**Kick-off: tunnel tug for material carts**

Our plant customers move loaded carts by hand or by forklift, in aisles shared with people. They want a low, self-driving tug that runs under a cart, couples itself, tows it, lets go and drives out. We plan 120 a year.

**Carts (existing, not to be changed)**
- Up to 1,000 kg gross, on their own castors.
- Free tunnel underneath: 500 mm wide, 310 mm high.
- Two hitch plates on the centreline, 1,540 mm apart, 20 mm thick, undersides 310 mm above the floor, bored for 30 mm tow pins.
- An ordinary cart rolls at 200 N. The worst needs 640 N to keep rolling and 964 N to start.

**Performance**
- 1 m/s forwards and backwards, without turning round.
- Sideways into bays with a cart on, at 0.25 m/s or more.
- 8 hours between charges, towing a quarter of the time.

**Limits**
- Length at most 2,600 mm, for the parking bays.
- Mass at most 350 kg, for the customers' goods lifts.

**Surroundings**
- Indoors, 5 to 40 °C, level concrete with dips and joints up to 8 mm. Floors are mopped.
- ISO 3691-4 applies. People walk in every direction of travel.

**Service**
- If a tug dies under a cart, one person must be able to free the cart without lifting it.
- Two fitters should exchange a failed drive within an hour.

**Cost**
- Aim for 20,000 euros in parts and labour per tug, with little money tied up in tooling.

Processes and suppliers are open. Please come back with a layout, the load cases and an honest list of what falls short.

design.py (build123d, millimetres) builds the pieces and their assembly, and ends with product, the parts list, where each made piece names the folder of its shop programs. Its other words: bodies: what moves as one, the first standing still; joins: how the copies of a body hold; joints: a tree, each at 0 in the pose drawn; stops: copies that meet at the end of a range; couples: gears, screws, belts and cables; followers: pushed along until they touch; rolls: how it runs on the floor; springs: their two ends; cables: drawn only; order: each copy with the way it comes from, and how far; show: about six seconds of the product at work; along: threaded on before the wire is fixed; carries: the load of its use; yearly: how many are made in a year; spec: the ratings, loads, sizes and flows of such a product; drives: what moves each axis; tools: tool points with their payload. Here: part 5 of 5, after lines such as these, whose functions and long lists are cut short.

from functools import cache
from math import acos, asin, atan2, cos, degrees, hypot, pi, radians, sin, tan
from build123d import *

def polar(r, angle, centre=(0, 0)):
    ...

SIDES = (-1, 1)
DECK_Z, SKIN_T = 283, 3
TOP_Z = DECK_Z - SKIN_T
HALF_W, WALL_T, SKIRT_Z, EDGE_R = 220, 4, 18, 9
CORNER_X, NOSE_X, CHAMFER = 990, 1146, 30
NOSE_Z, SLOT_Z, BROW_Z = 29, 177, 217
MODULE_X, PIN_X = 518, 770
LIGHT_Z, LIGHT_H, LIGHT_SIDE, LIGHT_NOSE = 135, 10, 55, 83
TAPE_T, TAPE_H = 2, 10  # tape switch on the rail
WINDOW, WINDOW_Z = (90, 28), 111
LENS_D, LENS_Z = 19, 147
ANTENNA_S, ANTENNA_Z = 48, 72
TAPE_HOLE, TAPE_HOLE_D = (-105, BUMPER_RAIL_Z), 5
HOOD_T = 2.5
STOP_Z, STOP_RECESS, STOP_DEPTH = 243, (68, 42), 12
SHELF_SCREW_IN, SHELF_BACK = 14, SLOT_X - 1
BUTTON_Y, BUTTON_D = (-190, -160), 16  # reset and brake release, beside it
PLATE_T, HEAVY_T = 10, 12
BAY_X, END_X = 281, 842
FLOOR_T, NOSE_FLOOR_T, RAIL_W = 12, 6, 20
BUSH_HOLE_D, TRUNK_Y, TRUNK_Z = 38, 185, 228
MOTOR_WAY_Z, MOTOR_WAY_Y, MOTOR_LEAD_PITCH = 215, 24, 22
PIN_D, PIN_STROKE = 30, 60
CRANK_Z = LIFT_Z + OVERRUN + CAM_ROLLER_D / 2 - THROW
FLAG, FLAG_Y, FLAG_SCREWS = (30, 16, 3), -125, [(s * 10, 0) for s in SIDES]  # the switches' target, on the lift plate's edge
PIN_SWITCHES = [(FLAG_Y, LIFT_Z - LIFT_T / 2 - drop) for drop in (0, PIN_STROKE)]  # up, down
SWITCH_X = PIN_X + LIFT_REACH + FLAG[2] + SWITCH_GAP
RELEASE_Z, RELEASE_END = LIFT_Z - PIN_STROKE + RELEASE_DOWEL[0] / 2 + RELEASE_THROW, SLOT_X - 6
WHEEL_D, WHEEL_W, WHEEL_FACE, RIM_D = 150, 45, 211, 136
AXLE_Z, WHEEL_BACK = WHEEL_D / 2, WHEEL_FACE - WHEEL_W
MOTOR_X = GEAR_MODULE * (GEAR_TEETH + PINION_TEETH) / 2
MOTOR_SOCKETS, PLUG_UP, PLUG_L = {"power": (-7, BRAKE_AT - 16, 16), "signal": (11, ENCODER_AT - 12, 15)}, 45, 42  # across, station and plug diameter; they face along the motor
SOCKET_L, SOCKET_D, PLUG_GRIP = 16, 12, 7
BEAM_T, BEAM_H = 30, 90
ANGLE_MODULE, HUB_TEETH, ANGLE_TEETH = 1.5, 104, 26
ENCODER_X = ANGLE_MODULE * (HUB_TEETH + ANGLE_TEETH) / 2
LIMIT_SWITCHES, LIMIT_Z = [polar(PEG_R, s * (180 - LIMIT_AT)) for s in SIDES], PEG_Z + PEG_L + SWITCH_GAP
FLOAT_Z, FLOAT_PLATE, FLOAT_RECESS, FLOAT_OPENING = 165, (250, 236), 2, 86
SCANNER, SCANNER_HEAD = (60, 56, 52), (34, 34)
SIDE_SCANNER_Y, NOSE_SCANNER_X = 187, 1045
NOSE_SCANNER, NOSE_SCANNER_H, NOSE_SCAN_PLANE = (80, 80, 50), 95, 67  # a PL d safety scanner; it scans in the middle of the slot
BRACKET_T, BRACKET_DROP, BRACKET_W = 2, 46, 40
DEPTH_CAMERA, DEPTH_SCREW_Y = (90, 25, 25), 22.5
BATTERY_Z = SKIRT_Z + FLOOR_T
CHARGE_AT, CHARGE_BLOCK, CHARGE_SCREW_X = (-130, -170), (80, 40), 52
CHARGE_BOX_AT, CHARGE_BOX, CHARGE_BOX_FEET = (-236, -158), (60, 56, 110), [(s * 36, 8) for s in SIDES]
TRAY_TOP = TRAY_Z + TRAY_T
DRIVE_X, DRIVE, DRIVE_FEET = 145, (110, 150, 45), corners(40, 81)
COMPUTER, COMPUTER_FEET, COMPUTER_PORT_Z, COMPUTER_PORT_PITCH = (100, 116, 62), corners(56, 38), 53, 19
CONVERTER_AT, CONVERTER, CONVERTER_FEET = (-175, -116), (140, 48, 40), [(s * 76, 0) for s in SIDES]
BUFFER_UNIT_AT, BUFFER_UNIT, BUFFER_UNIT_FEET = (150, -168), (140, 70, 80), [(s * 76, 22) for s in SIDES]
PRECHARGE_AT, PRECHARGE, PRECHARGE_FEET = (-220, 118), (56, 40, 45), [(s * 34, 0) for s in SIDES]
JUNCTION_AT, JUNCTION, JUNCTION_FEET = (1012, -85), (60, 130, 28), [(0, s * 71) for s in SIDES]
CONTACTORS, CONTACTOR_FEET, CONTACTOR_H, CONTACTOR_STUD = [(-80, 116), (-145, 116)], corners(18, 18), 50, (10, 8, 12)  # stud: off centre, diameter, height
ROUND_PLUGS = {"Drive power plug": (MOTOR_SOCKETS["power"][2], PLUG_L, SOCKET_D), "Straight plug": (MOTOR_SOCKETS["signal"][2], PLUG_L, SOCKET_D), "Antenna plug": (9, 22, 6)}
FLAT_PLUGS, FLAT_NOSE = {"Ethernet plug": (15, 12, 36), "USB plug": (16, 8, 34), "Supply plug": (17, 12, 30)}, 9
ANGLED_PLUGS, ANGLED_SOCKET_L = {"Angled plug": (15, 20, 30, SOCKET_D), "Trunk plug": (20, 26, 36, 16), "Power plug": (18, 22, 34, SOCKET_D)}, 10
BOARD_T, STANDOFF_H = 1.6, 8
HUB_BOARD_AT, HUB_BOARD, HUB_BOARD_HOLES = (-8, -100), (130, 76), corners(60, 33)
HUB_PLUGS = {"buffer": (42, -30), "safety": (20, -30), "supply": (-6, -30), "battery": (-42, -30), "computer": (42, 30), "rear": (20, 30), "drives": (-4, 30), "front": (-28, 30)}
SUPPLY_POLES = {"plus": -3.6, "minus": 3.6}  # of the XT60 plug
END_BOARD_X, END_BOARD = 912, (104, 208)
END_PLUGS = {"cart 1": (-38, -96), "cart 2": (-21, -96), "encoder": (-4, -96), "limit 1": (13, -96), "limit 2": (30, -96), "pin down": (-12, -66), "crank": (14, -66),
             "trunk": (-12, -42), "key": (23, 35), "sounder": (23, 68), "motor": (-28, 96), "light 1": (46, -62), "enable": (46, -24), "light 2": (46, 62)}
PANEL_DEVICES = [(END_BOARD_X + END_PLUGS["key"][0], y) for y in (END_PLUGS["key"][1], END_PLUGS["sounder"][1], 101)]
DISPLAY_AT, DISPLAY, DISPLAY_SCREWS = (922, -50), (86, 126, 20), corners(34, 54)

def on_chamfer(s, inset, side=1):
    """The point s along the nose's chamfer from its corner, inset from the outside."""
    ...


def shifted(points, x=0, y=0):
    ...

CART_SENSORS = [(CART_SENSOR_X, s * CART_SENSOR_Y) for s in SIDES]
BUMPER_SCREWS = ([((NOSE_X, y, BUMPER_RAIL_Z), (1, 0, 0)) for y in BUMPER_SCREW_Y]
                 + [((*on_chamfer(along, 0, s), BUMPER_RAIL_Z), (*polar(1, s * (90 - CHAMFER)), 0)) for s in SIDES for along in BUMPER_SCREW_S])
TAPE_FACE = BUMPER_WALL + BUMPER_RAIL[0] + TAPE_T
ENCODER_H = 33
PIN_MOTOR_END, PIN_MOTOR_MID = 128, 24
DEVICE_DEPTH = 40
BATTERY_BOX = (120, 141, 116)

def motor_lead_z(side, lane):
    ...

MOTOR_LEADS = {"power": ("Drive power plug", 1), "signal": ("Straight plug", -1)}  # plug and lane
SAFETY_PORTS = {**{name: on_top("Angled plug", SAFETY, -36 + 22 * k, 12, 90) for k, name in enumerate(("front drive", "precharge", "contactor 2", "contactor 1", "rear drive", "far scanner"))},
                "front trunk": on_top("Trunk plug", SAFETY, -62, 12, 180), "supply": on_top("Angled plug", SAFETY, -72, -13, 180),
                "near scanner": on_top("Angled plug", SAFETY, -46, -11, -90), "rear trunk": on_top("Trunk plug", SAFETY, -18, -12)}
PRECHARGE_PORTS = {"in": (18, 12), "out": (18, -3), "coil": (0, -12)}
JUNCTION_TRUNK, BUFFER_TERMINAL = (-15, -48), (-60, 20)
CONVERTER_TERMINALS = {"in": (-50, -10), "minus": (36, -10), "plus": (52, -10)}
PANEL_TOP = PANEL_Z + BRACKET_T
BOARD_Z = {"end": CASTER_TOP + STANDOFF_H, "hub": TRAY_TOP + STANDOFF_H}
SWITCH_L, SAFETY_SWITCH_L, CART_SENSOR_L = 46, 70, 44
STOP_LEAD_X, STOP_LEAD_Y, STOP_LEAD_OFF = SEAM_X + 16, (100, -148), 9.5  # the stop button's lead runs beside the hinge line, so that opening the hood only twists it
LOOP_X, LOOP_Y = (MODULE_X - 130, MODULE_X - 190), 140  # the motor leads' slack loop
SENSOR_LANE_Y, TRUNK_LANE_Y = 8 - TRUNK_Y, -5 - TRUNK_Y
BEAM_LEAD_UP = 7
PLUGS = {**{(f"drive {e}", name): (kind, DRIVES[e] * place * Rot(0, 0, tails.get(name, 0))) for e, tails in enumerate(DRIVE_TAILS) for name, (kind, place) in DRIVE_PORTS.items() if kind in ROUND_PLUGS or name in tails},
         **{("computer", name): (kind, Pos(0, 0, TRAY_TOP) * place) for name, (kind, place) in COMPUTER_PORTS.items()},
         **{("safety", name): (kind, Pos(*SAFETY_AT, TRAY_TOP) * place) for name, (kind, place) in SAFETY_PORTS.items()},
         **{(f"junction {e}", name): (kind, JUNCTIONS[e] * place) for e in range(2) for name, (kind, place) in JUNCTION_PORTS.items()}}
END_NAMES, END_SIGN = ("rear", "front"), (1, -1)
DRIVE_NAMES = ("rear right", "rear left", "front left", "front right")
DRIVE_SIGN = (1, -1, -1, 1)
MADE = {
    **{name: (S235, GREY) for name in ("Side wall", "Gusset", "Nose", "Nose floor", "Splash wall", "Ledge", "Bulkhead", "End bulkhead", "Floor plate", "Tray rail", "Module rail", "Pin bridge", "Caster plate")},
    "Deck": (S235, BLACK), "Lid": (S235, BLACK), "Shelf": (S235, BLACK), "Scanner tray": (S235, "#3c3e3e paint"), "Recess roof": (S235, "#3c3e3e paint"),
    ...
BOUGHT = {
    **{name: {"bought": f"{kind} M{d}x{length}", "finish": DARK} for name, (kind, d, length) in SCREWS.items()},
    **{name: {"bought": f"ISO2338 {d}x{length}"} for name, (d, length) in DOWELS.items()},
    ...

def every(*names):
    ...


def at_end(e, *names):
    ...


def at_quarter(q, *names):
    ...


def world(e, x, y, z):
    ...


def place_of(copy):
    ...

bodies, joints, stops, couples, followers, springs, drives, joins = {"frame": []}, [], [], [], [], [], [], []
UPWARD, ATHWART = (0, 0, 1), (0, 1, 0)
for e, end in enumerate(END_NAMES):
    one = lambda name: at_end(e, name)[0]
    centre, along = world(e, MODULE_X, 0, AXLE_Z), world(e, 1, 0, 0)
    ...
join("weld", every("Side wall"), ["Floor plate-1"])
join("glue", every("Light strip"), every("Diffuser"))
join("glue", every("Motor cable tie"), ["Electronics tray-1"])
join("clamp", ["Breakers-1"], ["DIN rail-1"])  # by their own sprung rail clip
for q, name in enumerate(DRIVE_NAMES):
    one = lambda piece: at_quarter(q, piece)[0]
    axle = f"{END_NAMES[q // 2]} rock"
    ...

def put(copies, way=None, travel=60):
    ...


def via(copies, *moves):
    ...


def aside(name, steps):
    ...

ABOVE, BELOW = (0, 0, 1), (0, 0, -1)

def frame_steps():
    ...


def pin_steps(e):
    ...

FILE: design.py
def drive_steps(q):
    of, out, inward = lambda *names: at_quarter(q, *names), (0, DRIVE_SIGN[q], 0), (0, -DRIVE_SIGN[q], 0)
    rings, spacers = list(zip(of("Bearing outer ring"), of("Bearing inner ring"))), of("Gear spacer")
    return [aside(f"gear case {q}", [
                put(of("Reducer case", "Reducer input", "Reducer output")), put(of("Gear case"), out, 80), put(of("Reducer screw"), out, 50), put(of("Pinion"), out, 40), put(of("Pinion washer"), out, 20), put(of("Pinion screw"), out, 30), put(of("Cover dowel"), out, 20)]),
            put(of("Case dowel"), out, 20), put([f"@gear case {q}"], out, 300), put(of("Case screw"), out, 80),
            aside(f"shaft {q}", [
                put(of("Case cover")), put(of("Case seal"), inward, 20), put(of("Shaft seal"), out, 20), put(list(rings[0]), inward, 30), put(of("Wheel shaft"), out, 100), put(spacers[:1], inward),
                put(of("Gear key"), (DRIVE_SIGN[q], 0, 0), 20), put(of("Wheel gear"), inward), put(spacers[1:], inward), put(list(rings[1]), inward), put(of("Lock nut"), inward, 20), put(of("Wheel dowel"), out, 20)]),
            put([f"@shaft {q}"], out, 80), put(of("Cover screw"), out, 40),
            aside(f"wheel {q}", [put(of("Wheel")), put(of("Tread"), out)]),
            put([f"@wheel {q}"], out), put(of("Wheel screw"), out, 30)]


def motor_steps(q):
    """A motor goes on, and comes off, with both gear cases shut and in place."""
    of, s = lambda *names: at_quarter(q, *names), DRIVE_SIGN[q]
    screws = [via([screw], (0, -22 * s, 0), (0, 0, 12 if place_of(screw)[2] > AXLE_Z else -12), (200 * s, 0, 0)) for screw in of("Motor screw")]
    return [via(of("Motor stator", "Motor rotor", "Motor brake", "Motor encoder"), (0, -32 * s, 0), (0, 0, -120)), *screws, put(of("Motor power plug", "Motor signal plug"), (0, s, 0), 20)]


def module_steps(e):
    """A bench press closes the springs, with the posts already in their bushings, and the droop screws go in, so that the module goes into the hull, and comes out, with its springs held."""
    of, out, inward = lambda *names: at_end(e, *names), world(e, 1, 0, 0), world(e, -1, 0, 0)
    bushes, balls, lugs, dowels = of("Pivot bush"), of("Ball bushing"), of("Lug"), of("Lug dowel")
    set_screws = [put([screw], world(e, *polar(1, 90 * k + 180 / ANGLE_TEETH), 0), 20) for k, screw in enumerate(of("Angle set screw"))]
    return [aside(f"module {e}", [
                put(of("Float plate")), put(of("Slide bush"), ABOVE), put(balls[::2], BELOW), put(balls[1::2], ABOVE), put(of("Outer race", "Inner race"), BELOW), put(of("Outer race screw"), BELOW, 30),
                put(of("Stop bush"), BELOW, 20), put(of("Stop bush screw"), BELOW, 30), put(of("Limit switch"), ABOVE), put(of("Limit switch nut"), ABOVE),
                put(of("Swivel encoder", "Encoder shaft"), BELOW), put(of("Encoder screw"), BELOW, 20), put(of("Angle pinion"), BELOW, 30), *set_screws,
                aside(f"top {e}", [put(of("Module plate")), put(of("Post cap"), ABOVE, 20), put(of("Post cap screw"), ABOVE, 30), put(of("Post"), BELOW, 40), put(of("Post screw"), ABOVE, 40),
                                   put(of("Preload screw"), ABOVE, 40), put(of("Preload nut"), ABOVE, 20)]),
                put(of("Module spring"), ABOVE, 100), put(of("Spring bar"), ABOVE, 40), put([f"@top {e}"], ABOVE, 130), put(of("Droop screw"), BELOW, 120),
                aside(f"yoke {e}", [  # the lugs are screwed tight with the pivot pin through both
                    put(of("Swivel hub")), put(of("Swivel peg", "Hub liner"), ABOVE, 30), aside(f"lug {e}a", [put(lugs[:1]), put(dowels[:2], ABOVE, 20)]), put([f"@lug {e}a"], BELOW, 30),
                    aside(f"lug {e}b", [put(lugs[1:]), put(dowels[2:], ABOVE, 20)]), put([f"@lug {e}b"], BELOW, 30), put(of("Lug screw"), ABOVE, 40)]),
                put([f"@yoke {e}"], BELOW), put(of("Inner race screw"), BELOW, 110),
                aside(f"beam {e}", [put(of("Beam")), put(bushes[:1], inward, 30), put(bushes[1:], out, 30), put(of("Beam cable tie"), ABOVE, 20), put(of("Beam tie screw"), ABOVE, 20)]), put([f"@beam {e}"], BELOW, 100),
                put(of("Pivot pin"), out, 80), put(of("Pivot circlip"), world(e, 0, -1, 0), 140), put(of("Rock stop"), out, 80),
                *drive_steps(2 * e), *drive_steps(2 * e + 1), *motor_steps(2 * e), *motor_steps(2 * e + 1)]),
            put([f"@module {e}"], BELOW, 300), put(of("Module screw"), BELOW, 260), put(of("Jack screw"), ABOVE, 100), put(of("Cart sensor"), ABOVE), put(of("Cart sensor nut"), ABOVE)]


def corner_steps(q):
    of = lambda *names: at_quarter(q, *names)
    return [put(of("Caster top", "Caster fork", "Caster wheel"), BELOW, 120), put(of("Caster screw"), BELOW, 20),
            aside(f"roller {q}", [put(of("Roller")), put(of("Roller outer ring", "Roller inner ring"), BELOW, 20), put(of("Roller cap"), ABOVE, 20)]),
            put(of("Roller spacer"), ABOVE, 30), put([f"@roller {q}"], ABOVE, 30), put(of("Roller screw"), ABOVE, 40)]


def scanner_steps(e, base, names):
    bracket, scanner, scanner_screws, bracket_screws = (at_end(e, name) for name in names)
    return [put(bracket), put(scanner, ABOVE), put(scanner_screws, BELOW, 20), put(base, ABOVE), put(bracket_screws, BELOW, 20)]


def plugs_of(*units):
    """The copies of the plugs on these units, each with its place."""
    return [(f"{kind}-{k + 1}", place) for kind in (*ROUND_PLUGS, *FLAT_PLUGS, *ANGLED_PLUGS)
            for k, (on_unit, place) in enumerate((key[0], place) for key, (of, place) in PLUGS.items() if of == kind) if on_unit in units]


def plug_steps(*units):
    ways = {}
    for copy, place in plugs_of(*units):
        ways.setdefault(tuple(round(v) for v in Plane(place).z_dir), []).append(copy)
    return [via(copies, [12 * v for v in way], (0, 0, 100)) for way, copies in ways.items()]


def nose_steps(e):
    of, out, inward = lambda *names: at_end(e, *names), world(e, 1, 0, 0), world(e, -1, 0, 0)
    normal = world(e, *polar(1, CHAMFER - 90), 0)
    steps = [aside(f"bumper {e}", [put(of("Bumper rail")), put(of("Tape switch"), out, 100), put(of("Bumper"), ABOVE, 30)]), put([f"@bumper {e}"], out, 250),
             *[via([screw], world(e, -50 * way[0], -50 * way[1], 0), (0, 0, 250)) for screw, (_, way) in zip(of("Bumper screw"), BUMPER_SCREWS)],
             via(of("Lead grommet"), world(e, -50, 0, 0), (0, 0, 250)), put(of("Antenna"), normal, 30), via(of("Antenna nut"), [-50 * v for v in normal], (0, 0, 250))]
    for s, diffuser, led in zip(SIDES, of("Diffuser"), of("Light strip")):
        way = world(e, *polar(45, -s * (90 + CHAMFER / 2)), 0)
        steps += [via([diffuser], way, (0, 0, 200)), via([led], way, (0, 0, 200))]
    return steps + [put(of("Window"), out, 20), put(of("Camera"), inward, 30), put(of("Camera screw"), out, 20),
                    aside(f"depth camera {e}", [put(of("Camera bracket")), put(of("Camera bracket nut"), inward, 10), put(of("Depth camera"), out), put(of("Depth camera screw"), inward, 20)]),
                    put([f"@depth camera {e}"], inward), put(of("Nose screw"), out, 20),
                    put(of("Junction box"), ABOVE, 160), put(of("Junction box screw"), ABOVE, 20), *plug_steps(f"junction {e}"),
                    aside(f"shelf {e}", [*scanner_steps(e, of("Shelf"), ("Nose bracket", "Nose scanner", "Nose scanner screw", "Nose bracket screw")), put(of("Reset button", "Brake button"), out), put(of("Button nut"), inward)]),
                    put([f"@shelf {e}"], ABOVE, 160), put(of("Shelf screw"), ABOVE, 20), put(of("Status lens"), world(e, 0, -1, 0), 20),
                    aside(f"recess {e}", [put(of("Scanner tray")), put(of("Recess roof"), world(e, 0, 1, 0), 80)]),
                    aside(f"side scanner {e}", scanner_steps(e, [f"@recess {e}"], ("Scanner bracket", "Scanner", "Scanner screw", "Bracket screw"))),
                    via([f"@side scanner {e}"], world(e, 0, -100, 0), (0, 0, 180)), put(of("Recess screw"), ABOVE, 20)]


def charger_steps():
    return [via(every(name), (0, 0, 30), (60, 100, 0), (0, 0, 260)) for name in ("Charge block", "Charge block screw", "Charge box")] + [
        via(every("Buffer unit"), (0, 0, 30), (0, 100, 0), (0, 0, 260)), *[via(at_end(e, "Ballast"), (0, 0, 30), world(e, 0, -100, 0), (0, 0, 260)) for e in range(2)],
        put(every("Charge box screw", "Buffer unit screw", "Ballast screw"), ABOVE, 280)]


def bay_steps():
    return [put(every("Battery"), ABOVE, 280), put(every("Battery screw"), ABOVE, 20),
            aside("electronics", [put(every("Electronics tray")), put(every("Servo drive", "Computer", "Converter", "Safety controller", "Contactor", "Precharge unit", "DIN rail"), ABOVE),
                                  put(every("Unit screw", "Rail screw"), ABOVE, 20), put(every("Breakers"), ATHWART, 90),
                                  put(every("Hub standoff", "Motor cable tie"), ABOVE, 20), put(every("Hub board"), ABOVE), put(every("Hub board screw"), ABOVE, 20)]),
            put(["@electronics"], ABOVE, 100), put(every("Tray screw"), ABOVE, 20), *plug_steps("drive 0", "drive 1", "computer", "safety"),
            aside("panel", [put(every("Control panel")), put(every("Display", "Main switch", "Sounder", "Charge socket"), ABOVE), put(every("Display screw", "Panel nut"), BELOW)]),
            via(["@panel"], (-12, 0, 0), (0, 0, 100)), put(every("Panel screw"), (-1, 0, 0), 130)]


def hood_steps(e):
    of, out, inward = lambda *names: at_end(e, *names), world(e, 1, 0, 0), world(e, -1, 0, 0)
    skin = [put(every(name), ABOVE, 20) for name in (("Front hood plate", "Hatch", "Hatch screw") if e else ("Rear hood plate",))]
    hinges = [put(list(pair), ABOVE, 20) for pair in zip(of("Fixed leaf"), of("Moving leaf"))]
    return [aside(f"hood {e}", [put(of("Hood")), put(of("Stop bracket"), inward), put(of("Hinge nut") + every("Hatch nut") * e, BELOW, 10), put(of("Stop cable tie")[:1], BELOW, 10),
                                put(of("Stop button"), out), put(of("Stop contacts"), inward, 30), *skin]),
            put([f"@hood {e}"], ABOVE, 120), *hinges, put(of("Hinge screw", "Hood screw"), ABOVE, 20)]


order = [*frame_steps(), *pin_steps(0), *pin_steps(1), *[step for q in range(4) for step in corner_steps(q)], *module_steps(0), *module_steps(1),
         *charger_steps(), *nose_steps(0), *nose_steps(1), *bay_steps(), put(every("Deck"), ABOVE, 80), put(every("Deck screw", "Block screw"), ABOVE, 40), *hood_steps(0), *hood_steps(1),
         aside("lid", [put(every("Lid")), put(every("Pull"), ABOVE, 30), put(every("Pull screw"), BELOW, 20)]), put(["@lid"], ABOVE, 80), put(every("Lid screw"), ABOVE, 20)]


def lead(d, finish, route, e=0):
    """A cable along straight runs, each corner bent to 3.2 diameters. A body's name in the route takes the points after it."""
    body, points = "frame", []
    for item in route:
        if isinstance(item, str):
            body = item if item == "frame" else f"{END_NAMES[e]} {item}"
        else:
            points.append((body, Vector(*world(e, *item))))
    ways = [(b[1] - a[1]).normalized() for a, b in zip(points, points[1:])]
    through = [(*points[0], ways[0])]
    for (body, p), before, after in zip(points[1:], ways, ways[1:]):
        back = 3.2 * d * tan(radians(before.get_angle(after)) / 2)
        through += [(body, p - before * back, before), (body, p + after * back, after)] if back > 0.5 else [(body, p, after)]
    through.append((*points[-1], ways[-1]))
    return {"d": d, "finish": finish, "through": [[body, [round(v, 2) for v in p], [round(v, 4) for v in way]] for body, p, way in through]}


def end_plug(name, z):
    """The last two points of a cable that drops from height z into a plug of the end board."""
    x, y = END_PLUGS[name]
    return [(END_BOARD_X + x, y, z), (END_BOARD_X + x, y, BOARD_Z["end"] + BOARD_T)]


def hub_plug(name, z, off=0):
    x, y = shifted([HUB_PLUGS[name]], *HUB_BOARD_AT)[0]
    return [(x + off, y, z), (x + off, y, BOARD_Z["hub"] + BOARD_T)]


def drop(x, y, z, top):
    return [(x, y, z), (x, y, top)]


def terminal(unit_at, at, top, z):
    """The last two points of a cable that drops from height z to a terminal on top of a unit."""
    return drop(*shifted([at], *unit_at)[0], z, top + 1)


def out_of(unit_name, name, run):
    """The first two points of a cable that leaves a plug and runs straight so far."""
    kind, place = PLUGS[unit_name, name]
    if kind in ANGLED_PLUGS:
        _, height, reach, _ = ANGLED_PLUGS[kind]
        points = [(reach + along, 0, height) for along in (0, run)]
    else:
        length = FLAT_PLUGS[kind][2] if kind in FLAT_PLUGS else SOCKET_L - PLUG_GRIP + ROUND_PLUGS[kind][1]
        points = [(0, 0, length + along) for along in (0, run)]
    return [tuple((place * Pos(p)).position) for p in points]


def into(unit_name, name, run):
    return out_of(unit_name, name, run)[::-1]


def junction_plug(name, z):
    x, y, top = out_of("junction 0", name, 0)[0]
    return drop(x, y, z, top)


POWER, SIGNAL, DATA, SAFE, SUPPLY, RETURN = "orange rubber", "black rubber", "green rubber", "yellow rubber", "red rubber", "blue rubber"
RIBBON_Z, NOSE_RUN_Z, RISER_X, LIMIT_LEAD_Z = TRUNK_Z + 3, 150, 950, 211
SIGNAL_TRUNK_Z, SAFE_TRUNK_Z = TRUNK_Z + 4.5, TRUNK_Z - 4.5
PORT_Z, TAIL_Z, BUNDLE_Z = TRAY_TOP + COMPUTER_PORT_Z, TRAY_TOP + DRIVE[2] + ANGLED_PLUGS["Angled plug"][1], 269  # the three levels of the leads over the tray
RIBBON_X, RIBBON_Y = (258, 112), 66


def computer_plug(name, x):
    """The last two points of a lead that turns at x into the computer's rear face."""
    port = out_of("computer", name, 0)[0]
    return [(x, *port[1:]), port]


def to_computer(name, offset):
    """From the nose along the wall and over the drive into the computer, as one strand of a flat bundle."""
    y, (wall_x, port_x) = TRUNK_Y + offset, (x - offset for x in RIBBON_X)
    return [(RISER_X, y, NOSE_RUN_Z), (RISER_X, y, RIBBON_Z), (wall_x, y, RIBBON_Z), (wall_x, RIBBON_Y + offset, PORT_Z), (port_x, RIBBON_Y + offset, PORT_Z), *computer_plug(f"{name} 0", port_x)]


def from_side_scanner(x, z):
    """The first two points of a lead that leaves the back of the scanner at +y."""
    return [(x, SIDE_SCANNER_Y - SCANNER[1] / 2, z), (x, 138, z)]


def motor_cables(e):
    """From each plug round to the tie on the beam, up through the lined swivel and round a slack loop to the drive: 0.55 m are free to twist."""
    cables, m, beam = [], MODULE_X, AXLE_Z + BEAM_H / 2 + BEAM_LEAD_UP
    for s in SIDES:
        for kind, d, finish, turn in (("power", 8, POWER, 76), ("signal", 6, DATA, 87)):
            (across_motor, station, _), lane = MOTOR_SOCKETS[kind], MOTOR_LEADS[kind][1]
            plug, x, z = m + s * (MOTOR_X + across_motor), m + s * lane * 4.3, motor_lead_z(s, lane)
            loop = [(LOOP_X[0], s * 20, z), (LOOP_X[0], s * LOOP_Y, z), (LOOP_X[1], s * LOOP_Y, z), (LOOP_X[1], s * MOTOR_WAY_Y, z)]
            cables.append(lead(d, finish, ["rock", (plug, s * (station + SOCKET_L - PLUG_GRIP + PLUG_L), AXLE_Z + PLUG_UP), (plug, s * turn, AXLE_Z + PLUG_UP), (x, s * turn, beam),
                                           "swivel", (x, s * 5, beam), "frame", (x, s * 5, z), *loop, out_of("drive 0", f"{kind} {s}", 0)[0]], e))
    return cables

def end_cables(e):
    cables, m = motor_cables(e), MODULE_X
    lanes = {name: TRUNK_Z + 4.5 * (k - 2) for k, name in enumerate(("cart 1", "cart 2", "encoder", "limit 1", "limit 2"))}

    def onward(name):
        x, z = END_BOARD_X + END_PLUGS[name][0], lanes[name]
        return ["frame", (685, -30, z), (715, SENSOR_LANE_Y, z), (x, SENSOR_LANE_Y, z), (x, SENSOR_LANE_Y, 160), *end_plug(name, 160)]

    cables.append(lead(4, SIGNAL, ["suspension", *drop(m + ENCODER_X, 0, lanes["encoder"], FLOAT_Z + ENCODER_H)[::-1], *onward("encoder")], e))
    for k, s in enumerate(SIDES, 1):
        cart, limit, (x, y) = f"cart {k}", f"limit {k}", shifted(LIMIT_SWITCHES, m)[k - 1]
        cables.append(lead(4, SIGNAL, [*drop(*CART_SENSORS[k - 1], lanes[cart], DECK_Z - 1 - CART_SENSOR_L)[::-1], (630, s * 25, lanes[cart]), *onward(cart)], e))
        cables.append(lead(4, SIGNAL, ["suspension", *drop(x, y, LIMIT_LEAD_Z, LIMIT_Z + ENCODER_H)[::-1], (x + 14, s * 38, LIMIT_LEAD_Z), "frame", (585, s * 38, 220), (640, s * 38, lanes[limit]), *onward(limit)], e))
        cables.append(lead(4, SIGNAL, [(945, s * (HALF_W - 2 * WALL_T - 2), LIGHT_Z), (945, s * 160, LIGHT_Z), (958, s * 115, LIGHT_Z), *end_plug(f"light {k}", LIGHT_Z)], e))
    for name, y, z in zip(("reset", "brake"), BUTTON_Y, (162, 168)):
        cables.append(lead(4, SAFE, [(SHELF_BACK - DEVICE_DEPTH, y, RELEASE_Z), (920, y, RELEASE_Z), (920, y, z), (965, y, z), *junction_plug(name, z)], e))
    (_, high), (_, low) = PIN_SWITCHES
    motor_x, back = END_X + PLATE_T + PIN_MOTOR_MID, NOSE_SCANNER_X - NOSE_SCANNER[1] / 2
    down_x, crank_x = (END_BOARD_X + END_PLUGS[name][0] for name in ("pin down", "crank"))
    contacts, under, beside = NOSE_X - HOOD_T - STOP_DEPTH - BRACKET_T - 45, TOP_Z - HOOD_T - STOP_LEAD_OFF, END_X + PLATE_T + STOP_LEAD_OFF
    return cables + [
        lead(4, SAFE, [(SWITCH_X + SAFETY_SWITCH_L, FLAG_Y, high), (955, FLAG_Y, high), (955, FLAG_Y, NOSE_RUN_Z), *junction_plug("pin", NOSE_RUN_Z)], e),
        lead(4, SIGNAL, [(SWITCH_X + SWITCH_L, FLAG_Y, low), (down_x, FLAG_Y, low), *end_plug("pin down", low)], e),
        lead(4, SIGNAL, [(motor_x + PIN_MOTOR_MID, -15, CRANK_Z), (crank_x, -15, CRANK_Z), *end_plug("crank", CRANK_Z)], e),
        lead(6, SUPPLY, [(motor_x, PIN_MOTOR_END, CRANK_Z), (motor_x, 150, CRANK_Z), (motor_x, 150, 152), *end_plug("motor", 152)], e),
        lead(5, SAFE, [*junction_plug("enable", 146)[::-1], *end_plug("enable", 146)], e),
        lead(5, SAFE, [(back, -12, 160), (back - 17, -12, 160), (back - 17, -55, 160), *junction_plug("scanner", NOSE_RUN_Z)], e),
        lead(3, SAFE, [(NOSE_X + TAPE_FACE - TAPE_T, *TAPE_HOLE), (1110, *TAPE_HOLE), (1110, TAPE_HOLE[0], 83), *into("junction 0", "bumper", 25)], e),
        lead(5, SAFE, ["hood", (contacts, 0, STOP_Z), (1050, 0, STOP_Z), (1000, 143, under), (STOP_LEAD_X, 143, under), (STOP_LEAD_X, STOP_LEAD_Y[0] - 5, under),
                       "frame", (STOP_LEAD_X - 2, -90, under - 6), (STOP_LEAD_X - 4, STOP_LEAD_Y[1], under - 6), (beside, STOP_LEAD_Y[1], 225), (beside, STOP_LEAD_Y[1], 141), (965, STOP_LEAD_Y[1], 141), (1000, STOP_LEAD_Y[1], 132),
                       *junction_plug("stop", 132)], e),
        lead(3, SIGNAL, [(*on_chamfer(ANTENNA_S, 13, -1), ANTENNA_Z), (*on_chamfer(ANTENNA_S, 45, -1), ANTENNA_Z), (1060, -125, ANTENNA_Z), (1060, 100, ANTENNA_Z), (980, 130, ANTENNA_Z),
                         (980, TRUNK_Y - 9, NOSE_RUN_Z), *to_computer("antenna", -9)], e),
        lead(5, DATA, [(back, 12, NOSE_RUN_Z), (back - 17, 12, NOSE_RUN_Z), (back - 17, TRUNK_Y - 3, NOSE_RUN_Z), *to_computer("nose scanner", -3)], e),
        lead(4, SIGNAL, [(1130, 30, WINDOW_Z - DEPTH_CAMERA[1] / 2), (1130, 30, 80), (1090, 70, 80), (1050, 125, NOSE_RUN_Z), (1005, TRUNK_Y + 3, NOSE_RUN_Z), *to_computer("depth camera", 3)], e),
        lead(4, SIGNAL, [(1120, 0, LENS_Z), (1098, 0, LENS_Z), (1098, 90, NOSE_RUN_Z), (1010, TRUNK_Y + 9, NOSE_RUN_Z), *to_computer("camera", 9)], e)]


def signal_trunk():
    """From the centre bay along the wall to an end board."""
    x = END_BOARD_X + END_PLUGS["trunk"][0]
    return [(x, TRUNK_LANE_Y, SIGNAL_TRUNK_Z), (x, TRUNK_LANE_Y, 175), *end_plug("trunk", 175)]


def safe_trunk():
    """Below it, to a junction box."""
    return [(882, TRUNK_LANE_Y, SAFE_TRUNK_Z), (882, TRUNK_LANE_Y, 150), (965, TRUNK_LANE_Y, 150), *terminal(JUNCTION_AT, JUNCTION_TRUNK, NOSE_Z + NOSE_FLOOR_T + JUNCTION[2], 150)]


def turned_round(route):
    return [(-x, -y, z) for x, y, z in route]


def across_the_bay(name, to_y):
    """From the safety controller over drive and computer, as one strand of a flat bundle."""
    k = list(SAFETY_PORTS).index(name)
    start = out_of("safety", name, 16 + 5 * k)
    x, y = 5 * k - 50, start[1][1]
    return [*start, (100, y, TAIL_Z), (50, y, BUNDLE_Z), (x, y, BUNDLE_Z), (x, to_y, BUNDLE_Z)]


def power_cables():
    box_x, box_y, box_top = BATTERY_BOX[0], BATTERY_BOX[1], BATTERY_Z + BATTERY_BOX[2]
    (first, y), (second, _) = CONTACTORS
    (off, stud_d, stud_h), can_top = CONTACTOR_STUD, TRAY_TOP + CONTACTOR_H
    lug, z, out = stud_d / 2, can_top + stud_h / 2, second - off
    relay = lambda name, z: terminal(PRECHARGE_AT, PRECHARGE_PORTS[name], TRAY_TOP + PRECHARGE[2], z)
    converter = lambda name, z: terminal(CONVERTER_AT, CONVERTER_TERMINALS[name], TRAY_TOP + CONVERTER[2], z)
    inlet_x, inlet_y = CHARGE_BOX_AT[0] + CHARGE_BOX[0] / 2 + 1, CHARGE_BOX_AT[1]
    return [
        lead(7, SUPPLY, [(box_x + 8, 147, box_top), (box_x + 8, 147, 248), (78, y, 248), (50, y, 248)]),
        lead(7, SUPPLY, [(-30, y, z), (first + off + lug, y, z)]),
        lead(7, SUPPLY, [(first - off - lug, y, z), (second + off + lug, y, z)]),
        lead(7, SUPPLY, [(out, y - lug, z), (out, 92, z), *into("drive 1", "plus", 16)]),
        lead(7, SUPPLY, [(out, y + lug, z), (out, 165, z), *into("drive 0", "plus", 131)]),
        lead(7, RETURN, [(box_x - 8, 147, box_top), (box_x - 8, 147, 248), (72, 129, 248), (50, 129, 248)]),
        lead(7, RETURN, [(-30, 129, 250), (-60, 129, 250), (-120, 129, 260), *into("drive 1", "minus", 95)]),
        lead(7, RETURN, [(-30, 129, 238), (-62, 129, 238), (-62, 178, 238), *into("drive 0", "minus", 144)]),
        lead(3, SUPPLY, [*relay("in", 275)[::-1], *drop(second + off, y, 275, can_top + stud_h)]),
        lead(3, SUPPLY, [*relay("out", 268)[::-1], *drop(out, y, 268, can_top + stud_h)]),
        lead(7, SUPPLY, [(-30, 82, 215), (-76, 82, 215), (-76, -81, 210), *[(converter("in", 0)[0][0], -81, level) for level in (210, 257)], *converter("in", 257)]),
        *[lead(5, finish, [*converter(pole, level)[::-1], *hub_plug("supply", level, SUPPLY_POLES[pole])]) for pole, finish, level in (("plus", SUPPLY, 251), ("minus", RETURN, 259))],
        lead(6, SUPPLY, [*terminal(BUFFER_UNIT_AT, BUFFER_TERMINAL, BATTERY_Z + BUFFER_UNIT[2], 238)[::-1], *hub_plug("buffer", 238)]),
        lead(5, SUPPLY, [*hub_plug("computer", PORT_Z)[::-1], (97, -84, PORT_Z), *computer_plug("supply 0", 97)]),
        lead(5, SUPPLY, [*hub_plug("safety", TAIL_Z)[::-1], out_of("safety", "supply", 0)[0]]),
        lead(8, SUPPLY, [(CHARGE_AT[0], inlet_y - 12, BATTERY_Z + 21), (CHARGE_AT[0], inlet_y - 12, BATTERY_Z + 55), (inlet_x, inlet_y - 12, BATTERY_Z + 55)]),
        lead(12, SUPPLY, [(inlet_x, -box_y, BATTERY_Z + 96), (-box_x - 15, -box_y, BATTERY_Z + 96)]),
        lead(9, SUPPLY, [(*PANEL_DEVICES[2], PANEL_TOP - DEVICE_DEPTH), (*PANEL_DEVICES[2], 160), (915, 178, 160), (915, 178, 221), (-CHARGE_BOX_AT[0], 178, 221), (-CHARGE_BOX_AT[0], 178, BATTERY_Z + CHARGE_BOX[2] + 1)], 1),
        lead(4, SIGNAL, [(-box_x, -147, box_top), (-box_x, -147, 240), *hub_plug("battery", 240)]),
        lead(4, SAFE, [*across_the_bay("precharge", 62), (-190, 62, BUNDLE_Z), *relay("coil", 262)]),
        *[lead(4, SAFE, [*across_the_bay(f"contactor {k}", lane), (x, lane, BUNDLE_Z), *drop(x, y - 13, BUNDLE_Z, can_top)]) for k, x, lane in ((1, first, 72), (2, second + 4, 67))]]


def bay_cables():
    display_x, display_y, display_z = RIBBON_X[1] + 15, RIBBON_Y - 15, RIBBON_Z + 7
    return [
        lead(4, SIGNAL, [*hub_plug("drives", 263)[::-1], (65, 24, 263), *into("drive 0", "hub", 12)]),
        lead(4, SIGNAL, [out_of(f"drive {e}", "link", 0)[0] for e in range(2)]),
        lead(5, SAFE, [*out_of("safety", "rear drive", 50), out_of("drive 0", "safety", 0)[0]]),
        lead(5, SAFE, [*across_the_bay("front drive", 24), (-70, 24, BUNDLE_Z), *into("drive 1", "safety", 10)]),
        lead(5, SAFE, [*out_of("safety", "near scanner", 19), (160, -174, TAIL_Z), (160, -174, 140), (100, -138, 140), *turned_round(from_side_scanner(-12, 140))[::-1]]),
        lead(5, SAFE, [*out_of("safety", "far scanner", 174), (239, 100, 220), (85, 100, 220), (85, 150, 220), (85, 150, 140), *from_side_scanner(12, 140)[::-1]]),
        lead(5, DATA, [*out_of("computer", "side scanner 0", 18), (104, -88, PORT_Z), (70, -88, 232), (73, -146, 228), (73, -146, 155), *turned_round(from_side_scanner(-12, 155))[::-1]]),
        lead(5, DATA, [*out_of("computer", "side scanner 1", 26), (-112, 80, PORT_Z), (-112, 110, 232), (-112, 150, 232), (-112, 150, 155), *from_side_scanner(-12, 155)[::-1]]),
        lead(7, SIGNAL, [*hub_plug("rear", PORT_Z)[::-1], (56, -112, PORT_Z), (56, TRUNK_LANE_Y, PORT_Z), (190, TRUNK_LANE_Y, SIGNAL_TRUNK_Z), *signal_trunk()]),
        lead(7, SIGNAL, [*hub_plug("front", 268)[::-1], (-80, -92, 268), (-236, -92, 268), (-236, 100, 268), (-236, -TRUNK_LANE_Y, SIGNAL_TRUNK_Z), *turned_round(signal_trunk())]),
        lead(8, SAFE, [*out_of("safety", "rear trunk", 40), (238, -155, 245), (245, TRUNK_LANE_Y, SAFE_TRUNK_Z), *safe_trunk()]),
        lead(8, SAFE, [*out_of("safety", "front trunk", 30), (-80, -104, 268), (-252, -104, 268), (-252, 40, 268), (-252, 140, SAFE_TRUNK_Z), (-252, -TRUNK_LANE_Y, SAFE_TRUNK_Z), *turned_round(safe_trunk())]),
        lead(5, SIGNAL, [(890, DISPLAY_AT[1] + DISPLAY[1] / 2, 257), (890, 150, 257), (890, TRUNK_Y, display_z), (RIBBON_X[0], TRUNK_Y, display_z), (RIBBON_X[0], display_y, PORT_Z + 9), (display_x, display_y, PORT_Z),
                         *turned_round(into("computer", "display 1", display_x - COMPUTER[0] / 2 - FLAT_PLUGS["USB plug"][2]))], 1),
        *[lead(4, SIGNAL, end_plug(name, PANEL_TOP - DEVICE_DEPTH), 1) for name in ("key", "sounder")]]


def both(**moves):
    return {f"{end} {name}": value for end in END_NAMES for name, value in moves.items()}


def steered(angle):
    """A module has no steering motor: its two wheels turn it by running opposite ways."""
    turn = round(angle * (WHEEL_FACE - WHEEL_W / 2) / AXLE_Z)
    return {**both(swivel=angle), **{f"{name} wheel": -sign * turn for name, sign in zip(DRIVE_NAMES, DRIVE_SIGN)}}


product = {
    "name": "Low-profile heavy load AMR",
    "yearly": 120,
    "pieces": {**{name: {"folder": name.lower().replace(" ", "_"), "material": material, "finish": finish} for name, (material, finish) in MADE.items()}, **BOUGHT},
    "bodies": bodies,
    "joins": joins,
    "joints": joints,
    "stops": stops,
    "couples": couples,
    "followers": followers,
    "springs": springs,
    "drives": drives,
    "rolls": {"along": [1, 0, 0], "wheels": [[f"{name} wheel", f"Tread-{q + 1}"] for q, name in enumerate(DRIVE_NAMES)] + [[f"caster {q} wheel", f"Caster wheel-{q}"] for q in range(1, 5)]},
    "tools": [{"on": "Pin guide-2", "at": world(1, PIN_X, 0, DECK_Z + PIN_STROKE / 2), "payload_kg": 1000}],  # a cart on its own castors, towed by the pin in this guide and not carried
    "carries": [{"on": ["Tow pin-2"], "newtons": 1270, "way": [1, 0, 0]}],  # the cart in an emergency stop; towing takes 640 N, starting 964 N
    # Supply rails
    #   51.2 V, 63 A: battery (fuse, main relay) > 63 A breaker > contactors 1 and 2 in series > both drives; single leads of 10 mm2, red out and blue back.
    #   Contactor 1 closes first, the precharge unit across contactor 2 fills the drives through 22 ohm (2.6 A at most, 0.5 s), and then contactor 2 closes.
    #   51.2 V, 16 A: battery > 16 A breaker > converter; 2 x 2.5 mm2.
    #   Charging, 58 V 28 A: floor contacts or the socket under the hatch, 2 x 4 mm2 > charge box > battery, 2 x 10 mm2 and the BMS's relay lines. Each inlet has its own 32 A fuse
    #   and two-pole relay there, so the floor contacts are dead unless a charger stands on them.
    #   24 V, 25 A: converter > 2 x 4 mm2 and an XT60 plug > hub board > one fuse each for computer, safety controller with the four scanners, drives' logic and brakes, rear and front
    #   end board. It carries 12.5 A with both pin motors running and 17.5 A with both stalled. CAN runs in the branches' leads.
    #   The buffer unit holds this rail for 3 s without the battery, so that the brakes stay open while the drives ramp down on their own braking energy.
    # Loads and inputs
    #   Wheel motors (11 A, 30 A peak) and their brakes: the dual drive of that end, orange leads through the swivel; their encoders: green leads beside them.
    #   Pin motors (3.5 A; the end board's shunt and comparator hold start and stall to 6 A, for 3 s at most), light strips, sounder: transistors on the end board of that end.
    #   The motor's cam switches, which stop the crank at each dead centre, the pin-down switch, limit switches and cart sensors: its inputs. Key switch: the wake line. Swivel encoders: its CAN plug.
    #   Scanners' range data (Ethernet), cameras and display (USB, which also feeds them 5 V) and antennas: the computer. The battery's BMS: CAN and wake line on the hub board. There is no fan.
    # Safety circuit (ISO 3691-4): the yellow leads, all to the safety controller
    #   Each of the four scanners: 24 V, two OSSDs and four field-select lines. The nose ones, PL d, guard all travel lengthwise and in curves. The small side ones are PL b, and guard only
    #   sideways travel and turns on the spot, which the controller holds to 0.3 m/s. They have a lead of their own; the nose ones go through the sealed junction box and 24-core trunk of that end,
    #   which also take its stop button, bumper, reset and brake buttons, the pin's safety switch, and the coils and feedback of the end board's two relays.
    #   Pins, PL d: both leads of a pin motor run through force-guided relays, one in each, whose break contacts are read back before every closing. They close only at safe standstill,
    #   so no single fault moves a pin while towing. A raised pin that leaves its safety switch stops the robot.
    #   Each drive: ramp stop, STO, brake release, and the sin/cos signals of its two motors. The swivel angles come by CANopen Safety. Each contactor: its coil and its mirror contact.
    #   From speed and swivel angles the controller picks the fields: long ahead at speed, narrow at 0.1 m/s for running under a cart, and on the leading flank in curves and sideways.
    #   A broken field: the drives ramp down on rolling wheels and stay on. Stop button, bumper or loss of power: they ramp down, then STO, the brakes, both contactors and the pins' relays follow.
    #   Lengthwise the ramps are 0.8 m/s2 for a field and 1 m/s2 for the rest. Only a ramp that is not kept drops the brakes on turning wheels.
    #   Sideways the robot runs at 0.3 m/s and stops in 0.15 m and 1 s: with a cart of 1,000 kg that rolls at 200 N that heels it by 45 N m, and by 108 N m if the cart rolls freely.
    #   It starts at 0.1 m/s2, with the side pull limited to 330 N, and takes curves at 0.25 m/s2. The rated pull of 640 N holds lengthwise.
    #   To free it from under a cart: a 13 mm socket wrench through each nose's scanner slot winds the pin down, and while a brake button is held, with STO on, the robot can be pushed.
    "cables": [*end_cables(0), *end_cables(1), *power_cables(), *bay_cables()],
    "order": order,
    "show": [
        {"move": both(crank=180), "seconds": 1.5},
        {"move": {"roll": 600}, "seconds": 1.2},
        {"move": both(crank=360), "seconds": 1.5},
        {"move": {"roll": 0}, "seconds": 1.2},
        {"move": steered(90), "seconds": 0.9},
        {"move": steered(0), "seconds": 0.9},
    ],
    "spec": {"grams": 330000,
             "size": [2342, 452, 343], "volts": 51.2, "run_hours": 8},
}
